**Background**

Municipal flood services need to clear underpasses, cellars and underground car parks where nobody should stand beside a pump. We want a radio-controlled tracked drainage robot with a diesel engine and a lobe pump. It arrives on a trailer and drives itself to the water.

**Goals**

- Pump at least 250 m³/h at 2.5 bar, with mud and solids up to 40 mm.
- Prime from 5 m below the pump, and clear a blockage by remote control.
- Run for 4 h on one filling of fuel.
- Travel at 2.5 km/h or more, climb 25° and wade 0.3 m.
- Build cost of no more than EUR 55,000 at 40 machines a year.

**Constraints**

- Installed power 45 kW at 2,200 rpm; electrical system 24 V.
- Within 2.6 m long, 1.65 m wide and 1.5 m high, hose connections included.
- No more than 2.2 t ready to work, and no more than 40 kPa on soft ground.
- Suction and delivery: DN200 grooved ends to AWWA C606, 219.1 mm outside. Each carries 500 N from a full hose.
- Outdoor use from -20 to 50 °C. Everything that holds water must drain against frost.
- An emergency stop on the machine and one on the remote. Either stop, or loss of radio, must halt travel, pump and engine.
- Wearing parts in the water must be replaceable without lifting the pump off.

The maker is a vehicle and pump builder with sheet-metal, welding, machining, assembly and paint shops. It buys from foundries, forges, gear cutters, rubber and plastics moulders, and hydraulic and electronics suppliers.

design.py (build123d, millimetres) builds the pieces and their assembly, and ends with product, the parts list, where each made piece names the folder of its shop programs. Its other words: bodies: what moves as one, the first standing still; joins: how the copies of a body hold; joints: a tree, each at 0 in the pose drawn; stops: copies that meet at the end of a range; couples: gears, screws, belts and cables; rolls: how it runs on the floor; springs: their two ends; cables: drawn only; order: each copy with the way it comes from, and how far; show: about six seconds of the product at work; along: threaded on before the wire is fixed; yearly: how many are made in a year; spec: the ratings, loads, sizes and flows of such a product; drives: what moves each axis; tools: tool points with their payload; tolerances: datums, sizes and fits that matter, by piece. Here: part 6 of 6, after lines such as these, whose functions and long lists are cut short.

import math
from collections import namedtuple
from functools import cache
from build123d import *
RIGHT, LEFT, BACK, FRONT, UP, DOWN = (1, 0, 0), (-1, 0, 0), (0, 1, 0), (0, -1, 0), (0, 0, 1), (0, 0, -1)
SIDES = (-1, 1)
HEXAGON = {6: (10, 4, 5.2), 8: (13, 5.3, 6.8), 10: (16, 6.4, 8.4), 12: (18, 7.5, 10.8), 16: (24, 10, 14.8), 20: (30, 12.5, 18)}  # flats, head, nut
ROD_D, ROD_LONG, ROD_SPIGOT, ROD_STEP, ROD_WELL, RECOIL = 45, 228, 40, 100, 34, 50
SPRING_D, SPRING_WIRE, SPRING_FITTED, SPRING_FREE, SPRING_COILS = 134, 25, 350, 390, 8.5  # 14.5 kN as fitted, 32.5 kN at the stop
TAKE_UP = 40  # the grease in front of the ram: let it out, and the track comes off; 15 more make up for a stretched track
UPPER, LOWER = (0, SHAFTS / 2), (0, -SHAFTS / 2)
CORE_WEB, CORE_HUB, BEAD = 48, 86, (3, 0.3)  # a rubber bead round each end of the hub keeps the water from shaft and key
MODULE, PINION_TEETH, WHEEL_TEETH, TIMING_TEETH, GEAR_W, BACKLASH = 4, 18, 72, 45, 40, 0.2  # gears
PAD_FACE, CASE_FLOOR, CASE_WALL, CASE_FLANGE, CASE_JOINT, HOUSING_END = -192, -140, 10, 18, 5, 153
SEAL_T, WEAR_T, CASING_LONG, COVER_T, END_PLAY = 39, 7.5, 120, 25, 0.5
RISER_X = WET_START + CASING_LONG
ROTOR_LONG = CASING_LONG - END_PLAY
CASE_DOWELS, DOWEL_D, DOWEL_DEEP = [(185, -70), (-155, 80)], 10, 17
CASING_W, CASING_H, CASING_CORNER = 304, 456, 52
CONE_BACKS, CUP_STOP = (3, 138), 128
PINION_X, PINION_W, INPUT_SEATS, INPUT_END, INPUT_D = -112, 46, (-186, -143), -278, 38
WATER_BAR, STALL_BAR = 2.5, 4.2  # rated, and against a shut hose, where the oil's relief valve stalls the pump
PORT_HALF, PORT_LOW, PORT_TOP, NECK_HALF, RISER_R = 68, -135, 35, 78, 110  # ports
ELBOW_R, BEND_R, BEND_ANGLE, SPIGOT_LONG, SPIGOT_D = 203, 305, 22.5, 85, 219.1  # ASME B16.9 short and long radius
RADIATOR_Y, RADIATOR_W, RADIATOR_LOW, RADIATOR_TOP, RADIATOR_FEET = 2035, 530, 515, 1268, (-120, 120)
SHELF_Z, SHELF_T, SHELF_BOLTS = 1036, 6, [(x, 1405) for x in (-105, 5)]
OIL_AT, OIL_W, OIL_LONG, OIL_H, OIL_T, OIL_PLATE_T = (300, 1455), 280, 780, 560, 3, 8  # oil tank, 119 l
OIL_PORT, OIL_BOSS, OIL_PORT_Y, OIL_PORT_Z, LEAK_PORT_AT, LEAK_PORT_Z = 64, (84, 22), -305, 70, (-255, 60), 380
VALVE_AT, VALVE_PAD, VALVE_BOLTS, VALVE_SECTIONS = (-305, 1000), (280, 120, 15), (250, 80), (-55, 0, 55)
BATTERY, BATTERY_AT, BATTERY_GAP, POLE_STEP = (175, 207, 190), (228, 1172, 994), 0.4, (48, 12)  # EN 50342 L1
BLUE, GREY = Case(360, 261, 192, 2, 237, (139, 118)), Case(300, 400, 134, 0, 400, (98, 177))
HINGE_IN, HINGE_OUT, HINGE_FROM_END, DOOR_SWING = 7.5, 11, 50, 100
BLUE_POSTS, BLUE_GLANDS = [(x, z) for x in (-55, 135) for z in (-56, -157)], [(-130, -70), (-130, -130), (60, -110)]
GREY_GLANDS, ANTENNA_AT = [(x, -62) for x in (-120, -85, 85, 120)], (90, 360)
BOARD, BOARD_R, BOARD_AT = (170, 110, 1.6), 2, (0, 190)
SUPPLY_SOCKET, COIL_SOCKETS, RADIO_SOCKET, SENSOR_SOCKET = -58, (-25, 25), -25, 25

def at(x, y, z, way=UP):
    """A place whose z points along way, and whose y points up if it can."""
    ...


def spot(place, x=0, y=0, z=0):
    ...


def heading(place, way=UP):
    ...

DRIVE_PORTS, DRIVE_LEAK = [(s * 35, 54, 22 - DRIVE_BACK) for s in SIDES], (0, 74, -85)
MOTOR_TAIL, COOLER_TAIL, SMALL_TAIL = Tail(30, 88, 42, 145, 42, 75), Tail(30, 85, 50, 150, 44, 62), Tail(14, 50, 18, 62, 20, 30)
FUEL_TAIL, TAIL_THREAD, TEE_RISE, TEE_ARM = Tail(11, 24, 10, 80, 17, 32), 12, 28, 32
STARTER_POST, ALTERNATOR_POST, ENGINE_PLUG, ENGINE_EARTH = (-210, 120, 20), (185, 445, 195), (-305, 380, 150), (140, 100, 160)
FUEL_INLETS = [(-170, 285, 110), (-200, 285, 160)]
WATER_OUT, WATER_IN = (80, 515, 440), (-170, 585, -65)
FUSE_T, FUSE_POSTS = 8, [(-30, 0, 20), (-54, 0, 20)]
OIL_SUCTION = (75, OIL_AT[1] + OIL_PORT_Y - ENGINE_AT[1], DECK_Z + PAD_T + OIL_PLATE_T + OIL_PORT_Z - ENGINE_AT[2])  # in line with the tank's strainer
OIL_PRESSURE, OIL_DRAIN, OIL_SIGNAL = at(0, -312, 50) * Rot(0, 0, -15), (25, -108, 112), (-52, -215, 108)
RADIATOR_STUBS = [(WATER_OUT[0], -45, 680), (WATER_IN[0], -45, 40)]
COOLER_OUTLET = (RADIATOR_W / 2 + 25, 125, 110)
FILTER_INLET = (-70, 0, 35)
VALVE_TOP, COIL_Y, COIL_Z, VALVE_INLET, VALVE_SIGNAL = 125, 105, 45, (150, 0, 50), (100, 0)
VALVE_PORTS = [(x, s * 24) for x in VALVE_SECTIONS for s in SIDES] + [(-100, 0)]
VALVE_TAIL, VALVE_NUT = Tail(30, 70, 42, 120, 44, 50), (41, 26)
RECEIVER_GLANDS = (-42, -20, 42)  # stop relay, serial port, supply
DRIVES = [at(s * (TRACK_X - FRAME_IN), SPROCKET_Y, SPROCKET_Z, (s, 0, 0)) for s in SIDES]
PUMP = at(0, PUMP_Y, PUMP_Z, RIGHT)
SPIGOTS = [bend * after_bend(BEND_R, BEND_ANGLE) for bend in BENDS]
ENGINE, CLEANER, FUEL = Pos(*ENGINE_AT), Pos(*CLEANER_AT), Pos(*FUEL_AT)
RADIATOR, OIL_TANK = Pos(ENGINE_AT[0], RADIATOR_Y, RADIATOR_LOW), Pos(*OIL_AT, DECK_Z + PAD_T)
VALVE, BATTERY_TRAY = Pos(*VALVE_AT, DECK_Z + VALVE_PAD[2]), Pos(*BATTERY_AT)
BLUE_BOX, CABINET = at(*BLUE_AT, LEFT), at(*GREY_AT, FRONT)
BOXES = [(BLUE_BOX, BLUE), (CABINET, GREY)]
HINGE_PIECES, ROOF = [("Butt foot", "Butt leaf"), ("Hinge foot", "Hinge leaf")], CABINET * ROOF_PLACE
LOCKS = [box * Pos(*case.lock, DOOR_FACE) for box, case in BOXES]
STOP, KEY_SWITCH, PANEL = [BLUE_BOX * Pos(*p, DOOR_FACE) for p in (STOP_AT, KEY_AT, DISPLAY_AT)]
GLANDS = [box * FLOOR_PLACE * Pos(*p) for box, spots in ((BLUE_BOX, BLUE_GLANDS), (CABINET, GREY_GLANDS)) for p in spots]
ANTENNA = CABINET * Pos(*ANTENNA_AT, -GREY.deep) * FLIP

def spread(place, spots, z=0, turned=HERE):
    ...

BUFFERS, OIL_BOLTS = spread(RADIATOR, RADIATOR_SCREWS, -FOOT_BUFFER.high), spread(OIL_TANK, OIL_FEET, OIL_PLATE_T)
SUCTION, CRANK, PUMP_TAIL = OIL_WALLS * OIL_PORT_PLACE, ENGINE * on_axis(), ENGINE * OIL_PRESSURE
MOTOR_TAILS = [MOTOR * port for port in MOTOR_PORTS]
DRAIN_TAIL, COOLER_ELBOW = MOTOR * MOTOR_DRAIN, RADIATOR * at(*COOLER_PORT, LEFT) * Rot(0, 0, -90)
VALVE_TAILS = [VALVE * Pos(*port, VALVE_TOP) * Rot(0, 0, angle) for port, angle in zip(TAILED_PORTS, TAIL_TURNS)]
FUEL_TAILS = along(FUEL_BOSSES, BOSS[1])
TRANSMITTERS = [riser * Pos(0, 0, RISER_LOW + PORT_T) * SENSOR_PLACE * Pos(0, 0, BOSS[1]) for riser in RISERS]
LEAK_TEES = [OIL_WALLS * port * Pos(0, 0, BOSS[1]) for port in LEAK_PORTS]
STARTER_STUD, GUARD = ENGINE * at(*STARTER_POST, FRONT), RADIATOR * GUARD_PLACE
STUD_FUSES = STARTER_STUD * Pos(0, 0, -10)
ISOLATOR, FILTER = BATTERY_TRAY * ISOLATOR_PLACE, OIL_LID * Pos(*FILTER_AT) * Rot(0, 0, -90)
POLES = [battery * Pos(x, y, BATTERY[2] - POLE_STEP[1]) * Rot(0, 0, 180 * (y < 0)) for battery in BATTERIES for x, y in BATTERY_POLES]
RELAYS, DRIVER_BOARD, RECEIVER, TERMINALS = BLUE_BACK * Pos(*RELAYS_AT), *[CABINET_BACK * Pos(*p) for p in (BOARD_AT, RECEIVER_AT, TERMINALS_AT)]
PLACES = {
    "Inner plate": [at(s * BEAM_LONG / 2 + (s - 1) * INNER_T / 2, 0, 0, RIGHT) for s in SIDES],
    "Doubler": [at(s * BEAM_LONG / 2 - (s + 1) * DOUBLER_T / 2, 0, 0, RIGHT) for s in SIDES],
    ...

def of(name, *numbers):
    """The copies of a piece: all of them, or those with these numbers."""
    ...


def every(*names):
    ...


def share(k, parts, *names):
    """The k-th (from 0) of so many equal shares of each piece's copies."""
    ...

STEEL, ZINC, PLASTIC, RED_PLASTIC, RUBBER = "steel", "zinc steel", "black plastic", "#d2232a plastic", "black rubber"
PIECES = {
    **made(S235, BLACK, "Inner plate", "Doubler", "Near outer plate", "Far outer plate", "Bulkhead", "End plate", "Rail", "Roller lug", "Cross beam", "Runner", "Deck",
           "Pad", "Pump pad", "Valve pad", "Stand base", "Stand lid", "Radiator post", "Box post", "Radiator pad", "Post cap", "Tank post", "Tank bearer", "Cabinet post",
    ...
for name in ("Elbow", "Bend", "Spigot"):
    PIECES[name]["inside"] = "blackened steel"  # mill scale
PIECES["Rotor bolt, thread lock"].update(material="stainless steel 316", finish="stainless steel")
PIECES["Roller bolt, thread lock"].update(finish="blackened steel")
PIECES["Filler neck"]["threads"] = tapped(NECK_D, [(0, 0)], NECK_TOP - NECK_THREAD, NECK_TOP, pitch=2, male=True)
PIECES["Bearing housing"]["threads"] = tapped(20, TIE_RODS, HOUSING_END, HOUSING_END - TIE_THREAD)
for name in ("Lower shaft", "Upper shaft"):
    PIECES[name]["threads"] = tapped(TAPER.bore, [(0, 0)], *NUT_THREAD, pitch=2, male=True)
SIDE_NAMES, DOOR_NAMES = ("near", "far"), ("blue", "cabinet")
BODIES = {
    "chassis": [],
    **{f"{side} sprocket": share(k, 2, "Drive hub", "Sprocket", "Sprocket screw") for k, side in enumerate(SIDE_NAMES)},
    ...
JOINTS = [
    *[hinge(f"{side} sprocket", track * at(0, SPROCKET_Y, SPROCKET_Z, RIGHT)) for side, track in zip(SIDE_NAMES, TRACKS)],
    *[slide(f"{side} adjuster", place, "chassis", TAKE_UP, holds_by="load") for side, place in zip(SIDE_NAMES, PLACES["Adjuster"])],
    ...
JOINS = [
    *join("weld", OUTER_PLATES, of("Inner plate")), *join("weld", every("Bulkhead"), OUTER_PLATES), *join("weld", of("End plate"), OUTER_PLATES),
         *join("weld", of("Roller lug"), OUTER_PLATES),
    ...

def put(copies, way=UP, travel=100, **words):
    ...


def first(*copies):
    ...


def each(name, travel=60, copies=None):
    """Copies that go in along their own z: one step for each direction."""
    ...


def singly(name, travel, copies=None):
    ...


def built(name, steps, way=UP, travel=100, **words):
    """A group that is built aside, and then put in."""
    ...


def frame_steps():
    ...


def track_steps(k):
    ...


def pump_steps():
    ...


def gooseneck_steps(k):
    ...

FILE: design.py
def motor_steps():
    lantern = [first(*of("Lantern tube")), put("Lantern ring", RIGHT), put("Motor plate", LEFT), put("Stand top", DOWN), put("Stand post", DOWN),
               put("Stand plate", DOWN)]
    motor = [first(*every("Pump motor", "Port plate", "Motor shaft")), *each("Port plate screw", 70), put("Motor hub", RIGHT, 70)]
    return [*built("lantern", lantern, LEFT, 300), *each("Lantern screw", 280), put("Stand shim", LEFT, 170), *each("Stand bolt", 30),
            *built("pump motor", motor, LEFT, 180), *singly("Motor bolt", 46),
            *each("Motor tail", 20, of("Motor tail", 1, 2)), *singly("Tail screw", 35.5, of("Tail screw")[:8]), *each("Drain tail", 20)]


def engine_steps():
    engine = [first(*every("Engine", "Starter", "Alternator", "Oil filter", "Crankshaft", "Alternator pulley", "Fan", "Belt guard")),
              {"put": of("Fan belt"), "in_place": "wound"}, *each("Stud fuses", 11), put(every("Flywheel flange", "Flywheel rubber", "Splined hub"), FRONT, 60),
              *each("Flywheel bolt, thread lock", 60), put("Bell plate", FRONT, 20), *each("Bell bolt", 45), put(every("Oil pump", "Oil pump shaft"), FRONT, 80),
              *singly("Oil pump bolt", 41), put("Cleaner shelf", FRONT, 150), *each("Shelf bolt, thread lock", 30, of("Shelf bolt, thread lock", 1, 2)),
              put("Silencer"), *singly("Silencer bolt", 26)]
    return [*[put(share(k, 4, "Mount foot", "Mount rubber", "Mount top"), UP, 30) for k in range(4)], {"group": "engine", "steps": engine},
            {"put": ["@engine"], "path": [[0, 0, 15], [0, 110, 0], [0, 0, 30], [0, 30, 0], [0, 0, 40], [0, 110, 0], [0, 0, 900]]},
            *singly("Engine bolt", 31), put(of("Motor tail", 3), UP, 20), *singly("Tail screw", 35.5, of("Tail screw")[8:])]


def radiator_steps():
    return [*[put(share(k, 4, "Buffer foot", "Buffer rubber", "Buffer top"), UP, 40) for k in range(4)], put(every("Radiator", "Oil cooler", "Side screw"), BACK, 250),
            *[{"put": [bolt], "path": [[0, 0, 17], [0, -60, 0], [400 * s, 0, 0]]} for bolt, s in zip(of("Radiator bolt, thread lock", 1, 3), SIDES)],
            *singly("Radiator bolt, thread lock", 17, of("Radiator bolt, thread lock", 2, 4)),
            *each("Cooler tail", 20), put(of("Fan guard", 1), LEFT, 300), put(of("Fan guard", 2), RIGHT, 300),
            *singly("Guard bolt, thread lock", 13), put(every("Stay buffer foot", "Stay buffer rubber", "Stay buffer top"), FRONT, 25), put("Radiator stay", LEFT, 150),
            *singly("Shelf bolt, thread lock", 21, of("Shelf bolt, thread lock", 3, 4)), *each("Stay bolt, thread lock", 20)]


def oil_tank_steps():
    """The tank is cleaned through its hatch after welding."""
    tank = [first(*of("Oil floor")), put("Outer wall"), put("Inner wall"), put("Baffle", UP, OIL_H + 20), put("Oil lid"), put("Tray bearer"), *each("Oil boss", 20),
            *each("Leak boss", 20), *each("Leak tee", 20), *each("Suction strainer", 270), put(of("Drain plug", 3), DOWN, 20), *each("Return filter", 240),
            *each("Filter bolt, thread sealant", 25), *each("Breather", 190), put("Hatch gasket"), put("Hatch"), *each("Hatch bolt, thread sealant", 25)]
    return [*built("oil tank", tank, UP, 700), *singly("Foot bolt, thread lock", 21)]


def fuel_tank_steps():
    tank = [first(*of("Fuel shell")), put(of("Fuel end", 1), FRONT, 20), put(of("Fuel end", 2), BACK, 20), *each("Fuel boss", 20), *each("Filler neck", 40),
            *each("Filler cap", 40), *each("Fuel tail", 260)]
    return [*built("fuel tank", tank, UP, 500), put("Tank strap", UP, 300), *each("Strap bolt, thread lock", 20)]


def battery_steps():
    return [put("Battery tray"), *singly("Tray bolt, thread lock", 20, of("Tray bolt, thread lock", 1, 2, 5, 6)),
            {"put": every("Air cleaner", "Cleaner knob", "Cleaner buckle"), "path": [[0, -16, 0], [0, 0, 300]]},
            *[{"put": [bolt], "path": [[0, 0, -25], [145 - x, 0, 0], [0, 0, 400]]} for bolt, (x, y) in zip(of("Cleaner bolt, thread lock"), SHELF_BOLTS)],
            put(every("Isolator", "Isolator key"), RIGHT, 20), *each("Isolator bolt", 20), put("Battery", UP, 220),
            *built("battery strap", [first(*of("Battery strap")), put("Battery pad", DOWN, 220)], UP, 220),
            *singly("Tray bolt, thread lock", 20, of("Tray bolt, thread lock", 3, 4)), put("Pole cover", UP, 20)]


def box_steps(k):
    name, (box, case) = DOOR_NAMES[k], BOXES[k]
    body, side, frame, lip, seal, door = [f"{name.title()} {part}" for part in ("body", "side", "frame", "lip", "seal", "door")]
    out, inward = heading(box), heading(box, DOWN)
    standoffs, glands = (of("Standoff")[:2], slice(3)) if case is BLUE else (of("Standoff")[2:12], slice(3, None))
    shell = [first(*of(body)), put(standoffs, inward, 20), put(of(side, 1), heading(box, LEFT)), put(frame, heading(box, RIGHT), case.w),
             put(of(side, 2), heading(box, RIGHT)), *singly(lip, 20),
             put(of("Gland")[glands], DOWN, 20), *[{"put": [copy], "path": [[0, 0, 60], heading(box, (-x, 0, 0)), heading(box, (0, 0, 250))]}
                                                    for copy, (x, z) in zip(of("Gland nut")[glands], (BLUE_GLANDS, GREY_GLANDS)[k])]]
    if case is BLUE:
        shell += [put("Relay block", out, 220), put(of("Panel screw", 5, 6), out, 20)]
        fittings = [put(every("Lock barrel"), out, 30), put(every("Stop button", "Stop button head"), out, 20), put("Key switch", out, 20), put("Panel ring", inward, 20),
                    put(every("Stop contacts", "Switch contacts"), inward, 20), put(every("Engine controller", "Screen", "Panel key"), out, 60),
                    put(of("Panel screw", 1, 2, 3, 4), inward, 20)]
    else:
        shell += [put(every("Driver board", "Radio receiver", "Terminal block"), out, 160), put(of("Panel screw")[6:16], out, 20), *each("Antenna", 20),
                  *each("Antenna nut", 160), put(of("Standoff")[12:], UP, 20), put("Roof gasket"), put("Roof plate"), put(of("Panel screw")[16:], UP, 20)]
        fittings = [put("Handle barrel", out, 30)]
    cam = put(("Lock cam", "Handle cam")[k], out, 40, turn={"at": spot(LOCKS[k]), "axis": out, "angle": 180})
    leaf = [first(*of(door)), *fittings, put(of("Lock ring", k + 1), inward, 30)]
    hinges = [put(share(h, 2, *HINGE_PIECES[k]), out, 20) for h in (0, 1)]
    return [*built(f"{name} box", shell), *singly("Box bolt, thread lock", 40, share(k, 2, "Box bolt, thread lock")), *hinges, cam, *built(f"{name} door", leaf, out, 80),
            {"put": of(seal), "in_place": "wound"}]


ORDER = [
    *frame_steps(), *track_steps(0), *track_steps(1), *singly("Drive screw", 41),
    *[step for name in ("Roller washer", "Roller bolt, thread lock", "Top washer", "Top roller bolt, thread lock", "Sprocket screw", "Grease cover bolt, thread lock")
      for step in each(name, 40)],
    *[put([guard], (s, 0, 0), 100) for guard, s in zip(of("Stone guard"), SIDES)], *singly("Stone guard bolt, thread lock", 17),
    put("Valve bank", UP, 450), *each("Valve bolt", 26), *singly("Valve tail", 20),
    *built("pump", pump_steps(), UP, 900), *each("Pump bolt"), *motor_steps(), *gooseneck_steps(0), *gooseneck_steps(1),
    *oil_tank_steps(), *engine_steps(), *radiator_steps(), *fuel_tank_steps(), *battery_steps(),
    *box_steps(0), put("Door key", LEFT, 20), *box_steps(1),
    {"put": of("Track"), "in_place": "wound"},  # levered on with the grease let out, as the fan belt is with the alternator swung in
]


def onward(p, q, r):
    """The direction at q that overshoots neither neighbour."""
    way = Vector(*[a * b / (a + b) if a * b > 0 else 0 for a, b in zip((q - p).normalized(), (r - q).normalized())])
    return [round(v, 3) for v in (way if way.length > 0.05 else r - p).normalized()]


def line(d, start, *between, end, finish=RUBBER, clipped=0):
    """A hose or cable that leaves one place along its z and enters the other against its z; its last so many points are clipped to the blue door."""
    points = [start.position, *map(Vector, between), end.position]
    ways = [heading(start), *map(onward, points, points[1:], points[2:]), heading(end, DOWN)]
    bodies = ["chassis"] * (len(points) - clipped) + ["blue door"] * clipped
    return {"d": d, "finish": finish, "through": [[body, [round(v, 1) for v in p], way] for body, p, way in zip(bodies, points, ways)]}


def inside(box, *points):
    return [spot(box, *p) for p in points]


def tail_end(place, tail):
    return place * at(tail.run, 0, tail.rise, RIGHT)


def through_gland(k, aside=0):
    """From below into the box."""
    return [spot(GLANDS[k], aside, 0, z) for z in (50, 27, -9, -22)]


def terminal(k, side):
    return TERMINALS * at(8 * k - 52, 22 * side, 20, (0, side, 0))


def socket(x, side):
    return DRIVER_BOARD * at(x, side * (BOARD[1] / 2 - 2), 7, (0, side, 0))


def relay(x, side=-1):
    return RELAYS * at(x, 36 * side, 11, (0, side, 0))


VALVE_TAPS, POLE_ENDS = spread(VALVE, VALVE_PORTS, VALVE_TOP), [pole * at(0, 22, 14, BACK) for pole in POLES]
RECEIVER_ENDS = [RECEIVER * at(x, -46, 20, FRONT) for x in RECEIVER_GLANDS]
DRIVE_TAPS = [sorted((drive * at(*port, BACK) for port in DRIVE_PORTS), key=lambda p: p.position.Y) for drive in DRIVES]
COIL_PLUGS = [spread(VALVE, [(x, s * 82) for x in VALVE_SECTIONS], COIL_Z + 45) for s in SIDES]
ISOLATOR_POSTS, FUSED = [ISOLATOR * at(x, -52, 13, FRONT) for x in (-14, 14)], [STUD_FUSES * Pos(*post) for post in FUSE_POSTS]
LEAK_TAPS = [tee * at(s * TEE_ARM, 0, TEE_RISE, (s, 0, 0)) for tee in LEAK_TEES for s in SIDES]
SLACK = [[(-105, 40, 500), (-140, 25, 420), (-215, 22, 412), (-258, 28, 475), (-220, 38, 538), (-150, 52, 525), (-118, 100, 440), (-115, 190, 388)],
         [(0, 40, 440), (-25, 210, 388)]]
BOLT_HEAD = Pos(0, 0, HEXAGON[12][1])
WHITE, RED_LEAD = "#e4e2da plastic", "#b01c20 plastic"

# Compact hoses and their least bend radii: DN25 (SAE 100R16) to the pump motor and back to the tank, 150; DN10 (SAE 100R19) to the travel
# motors, and the case drains, 65
HOSES = [
    line(76, SUCTION * Pos(0, 0, OIL_BOSS[1] + 40), end=ENGINE * at(*OIL_SUCTION, RIGHT)),
    # Compact spiral hose DN25, in a loop of radius 150 that takes up the engine's shaking
    line(36, tail_end(PUMP_TAIL, MOTOR_TAIL), (120, 968, 707), (165, 955, 591), (122, 964, 477), (-7, 985, 419), end=VALVE * at(*VALVE_INLET, RIGHT)),
    line(10, VALVE * at(*VALVE_SIGNAL, VALVE_TOP), (-222, 1030, 620), (-250, 1095, 705), end=ENGINE * at(*OIL_SIGNAL, LEFT)),
    line(36, tail_end(MOTOR_TAILS[0], MOTOR_TAIL), (-276, 492, 983), (-141, 631, 1017), (-27, 810, 873), (-109, 912, 735), (-248, 988, 704), end=VALVE_TAPS[1]),
    line(36, tail_end(MOTOR_TAILS[1], MOTOR_TAIL), (-581, 838, 649), end=tail_end(VALVE_TAILS[0], VALVE_TAIL)),
    line(14, tail_end(DRAIN_TAIL, SMALL_TAIL), (-270, 660, 1010), (-125, 740, 1040), (-55, 900, 960), (12, 1010, 859), (111, 1099, 790), end=LEAK_TAPS[1]),
    line(14, ENGINE * at(*OIL_DRAIN), (-40, 1277, 810), (48, 1314, 806), (109, 1279, 789), end=LEAK_TAPS[0]),
    line(14, DRIVES[0] * at(*DRIVE_LEAK, BACK), (-408, 2106, 486), (-244, 2172, 408), (11, 2170, 388), (201, 2016, 560), (256, 1905, 754), end=LEAK_TAPS[3]),
    line(14, DRIVES[1] * at(*DRIVE_LEAK, BACK), (439, 2053, 508), (470, 1912, 708), end=LEAK_TAPS[2]),
    line(18, VALVE_TAPS[2], (-314, 1085, 631), (-341, 1257, 472), (-408, 1420, 392), (-416, 1736, 420), (-394, 1879, 473), end=DRIVE_TAPS[0][0]),
    line(18, VALVE_TAPS[3], (-336, 1119, 617), (-380, 1283, 468), (-430, 1420, 392), (-431, 1763, 390), (-414, 1941, 483), end=DRIVE_TAPS[0][1]),
    line(18, VALVE_TAPS[4], (-165, 886, 649), (-64, 830, 561), (20, 912, 414), (136, 1050, 392), (138, 1300, 390), (138, 1860, 390), (271, 1974, 467),
         end=DRIVE_TAPS[1][0]),
    line(18, VALVE_TAPS[5], (-172, 957, 620), (-104, 929, 592), (-10, 1005, 468), (118, 1115, 412), (138, 1300, 410), (130, 1871, 411), (255, 2032, 489),
         end=DRIVE_TAPS[1][1]),
    line(36, tail_end(VALVE_TAILS[1], VALVE_TAIL), (-402, 1260, 570), (-452, 1520, 535), (-470, 1850, 590), (-487, 2100, 770),
         end=tail_end(COOLER_ELBOW, COOLER_TAIL)),
    line(36, RADIATOR * at(*COOLER_OUTLET, RIGHT), (305, 2135, 720), (345, 2030, 935), end=FILTER * at(*FILTER_INLET, LEFT)),
    *[line(12, tail_end(tail, FUEL_TAIL), (-125, tail.position.Y + 60, 1040), (-125, 1310, 900 + 20 * k), (-190, 1385, 870 + 20 * k), (-300 - 20 * k, 1480, 820 + 20 * k),
           end=ENGINE * at(*FUEL_INLETS[k], FRONT)) for k, tail in enumerate(FUEL_TAILS)],
    line(42, ENGINE * at(*WATER_OUT), end=RADIATOR * at(*RADIATOR_STUBS[0], FRONT)),
    line(42, ENGINE * at(*WATER_IN, BACK), end=RADIATOR * at(*RADIATOR_STUBS[1], FRONT)),
    line(9, RADIATOR * at(-22, 30, RADIATOR_TOP - RADIATOR_LOW + 5, LEFT), (-370, 2070, 1282), (-418, 2090, 1240), (-425, 2100, 900), (-440, 2090, 620),
         end=RADIATOR * at(-RADIATOR_W / 2, 50, 40, LEFT), finish=WHITE),
    line(9, RADIATOR * at(-215, -16, 688, FRONT), (-385, 1985, 1160), (-410, 2005, 950), (-400, 1980, 700), end=RADIATOR * at(-RADIATOR_W / 2 + 11, -12, 110, FRONT),
         finish=WHITE),
]

LEADS = [
    line(11, POLE_ENDS[1], spot(BATTERY_TRAY, -116, -130, BATTERY[2] + 8), spot(BATTERY_TRAY, 116, -130, BATTERY[2] + 8), end=POLE_ENDS[2], finish=RED_LEAD),
    line(11, POLE_ENDS[3], (422, 1306, 1181), (444, 1290, 1086), (427, 1147, 1006), end=ISOLATOR_POSTS[1], finish=RED_LEAD),
    line(11, ISOLATOR_POSTS[0], (426, 1038, 1016), (287, 1017, 972), (109, 1014, 976), (-20, 1200, 880), (-100, 1345, 865), (-300, 1375, 800), (-368, 1405, 690),
         end=STARTER_STUD, finish=RED_LEAD),
    line(11, POLES[0] * at(-22, 0, 14, LEFT), (8, 1249, 1140), (12, 1275, 1000), (15, 1370, 850), end=ENGINE * at(*ENGINE_EARTH, FRONT)),

    # The earth strap bridges a rubber mount, from the engine's foot to a bolt in the frame; its lugs lie on bare metal
    line(11, PLACES["Engine bolt"][3] * BOLT_HEAD, (135, 1860, 525), end=OIL_BOLTS[1] * BOLT_HEAD),
    line(8, ENGINE * at(*ALTERNATOR_POST, FRONT), (50, 1560, 820), (-40, 1410, 845), (-250, 1405, 825), (-385, 1405, 710), end=FUSED[0], finish=RED_LEAD),
    line(10, FUSED[1], (-385, 1385, 590), (-255, 1265, 410), (-140, 1110, 388), (-140, 780, 388), (-240, 420, 400), (-390, 310, 520), *through_gland(0), end=relay(-45)),
    # The four leads to the blue door hang in loose loops, long enough for the open door
    line(12, ENGINE * at(*ENGINE_PLUG, LEFT), (-480, 1706, 738), (-430, 1420, 600), (-215, 1295, 440), (-112, 1140, 390), (-122, 780, 388), (-200, 400, 392),
         (-330, 305, 520), *through_gland(1), *inside(BLUE_BOX, (-127, 131, -110), (-66, 218, -92), (29, 159, -104), (15, 116, -114), (-35, 94, -92)),
         end=PANEL * at(-15, -24, -50, DOWN), clipped=2),
    line(6, relay(-20), *inside(BLUE_BOX, (-28, 58, -166), (55, 35, -152), (140, 50, -114), (78, 76, -86), (-5, 91, -72)), end=PANEL * at(15, -24, -50, DOWN), clipped=2),
    line(5, relay(-45, 1), *inside(BLUE_BOX, (-76, 204, -170), (-135, 225, -140), (-91, 239, -108), (-55, 226, -70), (-111, 203, -38), (-121, 203, -18), (-59, 194, 8),
                                   (27, 182, -56)), end=STOP * at(0, 0, -47, DOWN), clipped=3),
    line(5, relay(0), *inside(BLUE_BOX, (-35, 50, -174), (-90, 25, -144), (-34, 21, -100), (-23, 26, -66), (-97, 35, -26), (-104, 43, -12), (-57, 59, 10), (38, 55, -58)),
         end=KEY_SWITCH * at(0, 0, -47, DOWN), clipped=3),
    line(9, terminal(0, -1), *through_gland(3)[::-1], (-190, 85, 470), (-270, 95, 392), (-355, 112, 480), *through_gland(2), end=relay(45)),
    *[line(9, terminal(3 + 5 * k, -1), *through_gland(4 + k)[::-1], *SLACK[k], (-100 + 15 * k, 500, 388), (-105 + 15 * k, 820 + 180 * k, 388),
           (-160 + 10 * k, 915 + 165 * k, 470), (-205, 918 + 164 * k, 522), end=COIL_PLUGS[k][2]) for k in (0, 1)],
    *[line(6, plugs[k + 1] * Pos(-6, 0, 0), spot(plugs[k], 28, 0, 24), end=plugs[k] * Pos(6, 0, 0)) for plugs in COIL_PLUGS for k in (0, 1)],
    line(5, terminal(12, -1), *through_gland(6, -3)[::-1], (90, 90, 450), (125, 260, 386), (95, 375, 560), (100, 392, 715), end=TRANSMITTERS[0] * Pos(0, 0, 64)),
    line(5, terminal(13, -1), *through_gland(6, 3)[::-1], (125, 70, 450), (215, 215, 386), (230, 700, 385), (415, 830, 440), (487, 836, 616), (525, 825, 711),
         end=TRANSMITTERS[1] * Pos(0, 0, 64)),
    *[line(6, terminal(k, 1), end=socket(x, -1)) for k, x in zip((4, 9), COIL_SOCKETS)],
    line(7, terminal(11, 1), *inside(CABINET, (88, 154, -90), (107, 202, -84), (47, 257, -102)), end=RECEIVER_ENDS[2]),
    line(6, RECEIVER_ENDS[0], *inside(CABINET, (-55, 252, -102), (-99, 234, -100), (-123, 138, -102), (-84, 109, -112)), end=socket(SUPPLY_SOCKET, -1)),
    line(5, terminal(13, 1), *inside(CABINET, (95, 135, -105), (105, 235, -105), (65, 262, -116)), end=socket(SENSOR_SOCKET, 1)),
    line(5, RECEIVER_ENDS[1], end=socket(RADIO_SOCKET, 1)),
    line(3, RECEIVER * at(20, 46, 20, BACK), spot(CABINET, 55, 380, -95), end=ANTENNA * at(0, 0, -12, DOWN)),
]

product = {
    "name": "Tracked flood drainage robot with a lobe pump",
    "yearly": 40,
    "pieces": PIECES,
    "bodies": BODIES,
    "joins": JOINS,
    "joints": JOINTS,
    "stops": [*[{"joint": f"{side} {name}", "at": end, "between": share(k, 2, *pair)} for k, side in enumerate(SIDE_NAMES)
                for name, end, *pair in (("adjuster", 0, "Idler", "Track"), ("adjuster", TAKE_UP, "Adjuster", "Ram"),
                                         ("yoke", 0, "Yoke rod", "Recoil nut"), ("yoke", RECOIL, "Yoke rod", "Adjuster"))],
              *[{"joint": f"{name} door", "at": DOOR_SWING, "between": share(0, 2, *pair)}
                for name, pair in zip(DOOR_NAMES, [("Butt leaf", "Blue side"), ("Hinge leaf", "Hinge foot")])]],
    "couples": [*[{"follows": name, "drive": f"{side} sprocket", "between": [BODIES[name][0], of("Sprocket")[k]], "belt": of("Track")[k]}
                  for k, side in enumerate(SIDE_NAMES) for name in BODIES if name.startswith((f"{side} idler", f"{side} roller", f"{side} top roller"))],
                *[{"follows": name, "drive": "crank", "between": every(wheel, "Crankshaft"), "belt": "Fan belt-1"}
                  for name, wheel in (("fan", "Fan"), ("alternator", "Alternator pulley"))],
                {"follows": "lower rotor", "drive": "pump motor", "ratio": -PINION_TEETH / WHEEL_TEETH, "between": every("Gear wheel", "Pinion shaft")},
                {"follows": "upper rotor", "drive": "lower rotor", "ratio": -1, "between": of("Timing gear", 2, 1)}],
    "springs": [{"copy": copy, "from": [f"{side} yoke", spot(place)], "to": [f"{side} adjuster", spot(place, z=SPRING_FITTED)]}
                for copy, side, place in zip(of("Recoil spring"), SIDE_NAMES, PLACES["Recoil spring"])],
    "rolls": {"along": list(FRONT), "wheels": [[f"{side} sprocket", copy] for side, copy in zip(SIDE_NAMES, of("Sprocket"))]},
    "drives": [*[{"joint": f"{side} sprocket", "by": share(k, 2, "Drive case", "Drive hub"), "rated": 2000, "peak": 2700, "speed": 294, "brake": True}
                 for k, side in enumerate(SIDE_NAMES)],
               {"joint": "pump motor", "by": every("Pump motor", "Motor shaft"), "rated": 170, "peak": 180, "speed": 12000},  # at the 110 bar relief
               {"joint": "crank", "by": every("Engine", "Crankshaft"), "rated": 195, "peak": 220, "speed": 13200}],
    "tools": [{"on": "Spigot-1", "at": spot(SPIGOTS[0], z=SPIGOT_LONG), "payload_kg": 50}],  # the end of a full hose
    # Oil: 230 l/min from the tank through the pump to the valve, whose signal line sets the pump's stroke; on to the three motors, and back
    # through cooler and filter. The cases of the pump and of each motor drain into the tank by lines of their own.
    # Supply: two 12 V 45 Ah batteries in series, charged by the 28 V 35 A alternator; minus is on the engine block, and by the
    # earth strap (35 mm2) on the frame.
    #   24 V, 250 A    battery, isolator with its slow fuse, starter (35 mm2); the alternator reaches the starter's stud through 50 A (10 mm2)
    #   24 V, 30 A     from the second fuse on that stud to the fuses of the relay block in the blue box (2 x 4 mm2)
    #   24 V, 5 A      key switch and engine controller; its harness reaches starter relay, stop solenoid and the speed, oil and water senders
    #   24 V, 10 A     through the stop button to the cabinet's terminals and the receiver, and through its stop relay to the driver board (J1)
    #   5 V, 0.1 A     made on the driver board for its controller
    # The board's six switches (J2, J3) feed the valve's coils, 0.8 A each: forward and back for each travel motor and for the pump motor.
    # Oil pressure lifts the travel brakes. The stop button's two contacts lie in series with the two of the receiver's stop relay, which
    # falls off at the remote's stop or when the link is lost. One pair feeds the board, the other the stop solenoid (back through the
    # terminals and the lead between the boxes): the spools centre, the brakes fall in and the engine stops, whatever the board does.
    # The receiver talks to the board on J4, which feeds only its serial port; the pressure transmitters reach J5. The fan runs by its belt.
    "cables": HOSES + LEADS,
    "order": ORDER,
    "tolerances": {**{name: {"general": "ISO 2768-mK", "datums": [[CASE_DOWELS[0][0], CASE_DOWELS[0][1] + 20, CASE_JOINT], [*UPPER, bore]],
                             "features": [{"at": [*place, CASE_JOINT + into], "size": "H7", "position": 0.04} for place in CASE_DOWELS]}
                      for name, bore, into in (("Bearing housing", CONE_BACKS[0] + 10, 8), ("Gear case", INPUT_SEATS[1], -8))},
                   # The shim takes up the stack as far as the rotors; their lengths and the casing's then leave 0.5 +-0.1 at each end
                   **{name: {"general": "ISO 2768-mK", "datums": [[*place, 0]], "features": [{"at": [*place, long], "place": 0.05}]}
                      for name, place, long in (("Casing half", (0, CASING_H / 2 - 6), CASING_LONG), ("Rotor core", (-CORE_HUB / 2 + 3, 0), ROTOR_LONG))}},
    "show": [{"move": {"crank": 720}, "seconds": 0.8, "steady": True}, {"move": {"crank": 2880, "roll": 900}, "seconds": 2.4, "steady": True},
             {"move": {"crank": 5400, "pump motor": 2880}, "seconds": 2.8, "steady": True}],
    "spec": {
        "grams": 1800000,
        "size": [2330, 1470, 1320], "volts": 24, "watts": 45000,  # the engine's
        "use": "vehicle, outdoor", "celsius": [-20, 50], "rpm": 2200,
        "loads": [{"on": "Spigot-1", "newtons": 500, "way": list(DOWN), "at": spot(SPIGOTS[0], z=SPIGOT_LONG)}, {"joint": "lower rotor", "newton_metres": 680},
                  *[{"in": copy, "bar": STALL_BAR} for copy in of("Port shell")]],
        "flows": [{"of": "water", "bar": WATER_BAR, "in": spot(spigot, z=SPIGOT_LONG - 10),
                   "out": spot(PUMP, s * (CASING_W / 2 - 10), (PORT_LOW + PORT_TOP) / 2, RISER_X), "bore": 120} for s, spigot in zip(SIDES, SPIGOTS)],
    },
}
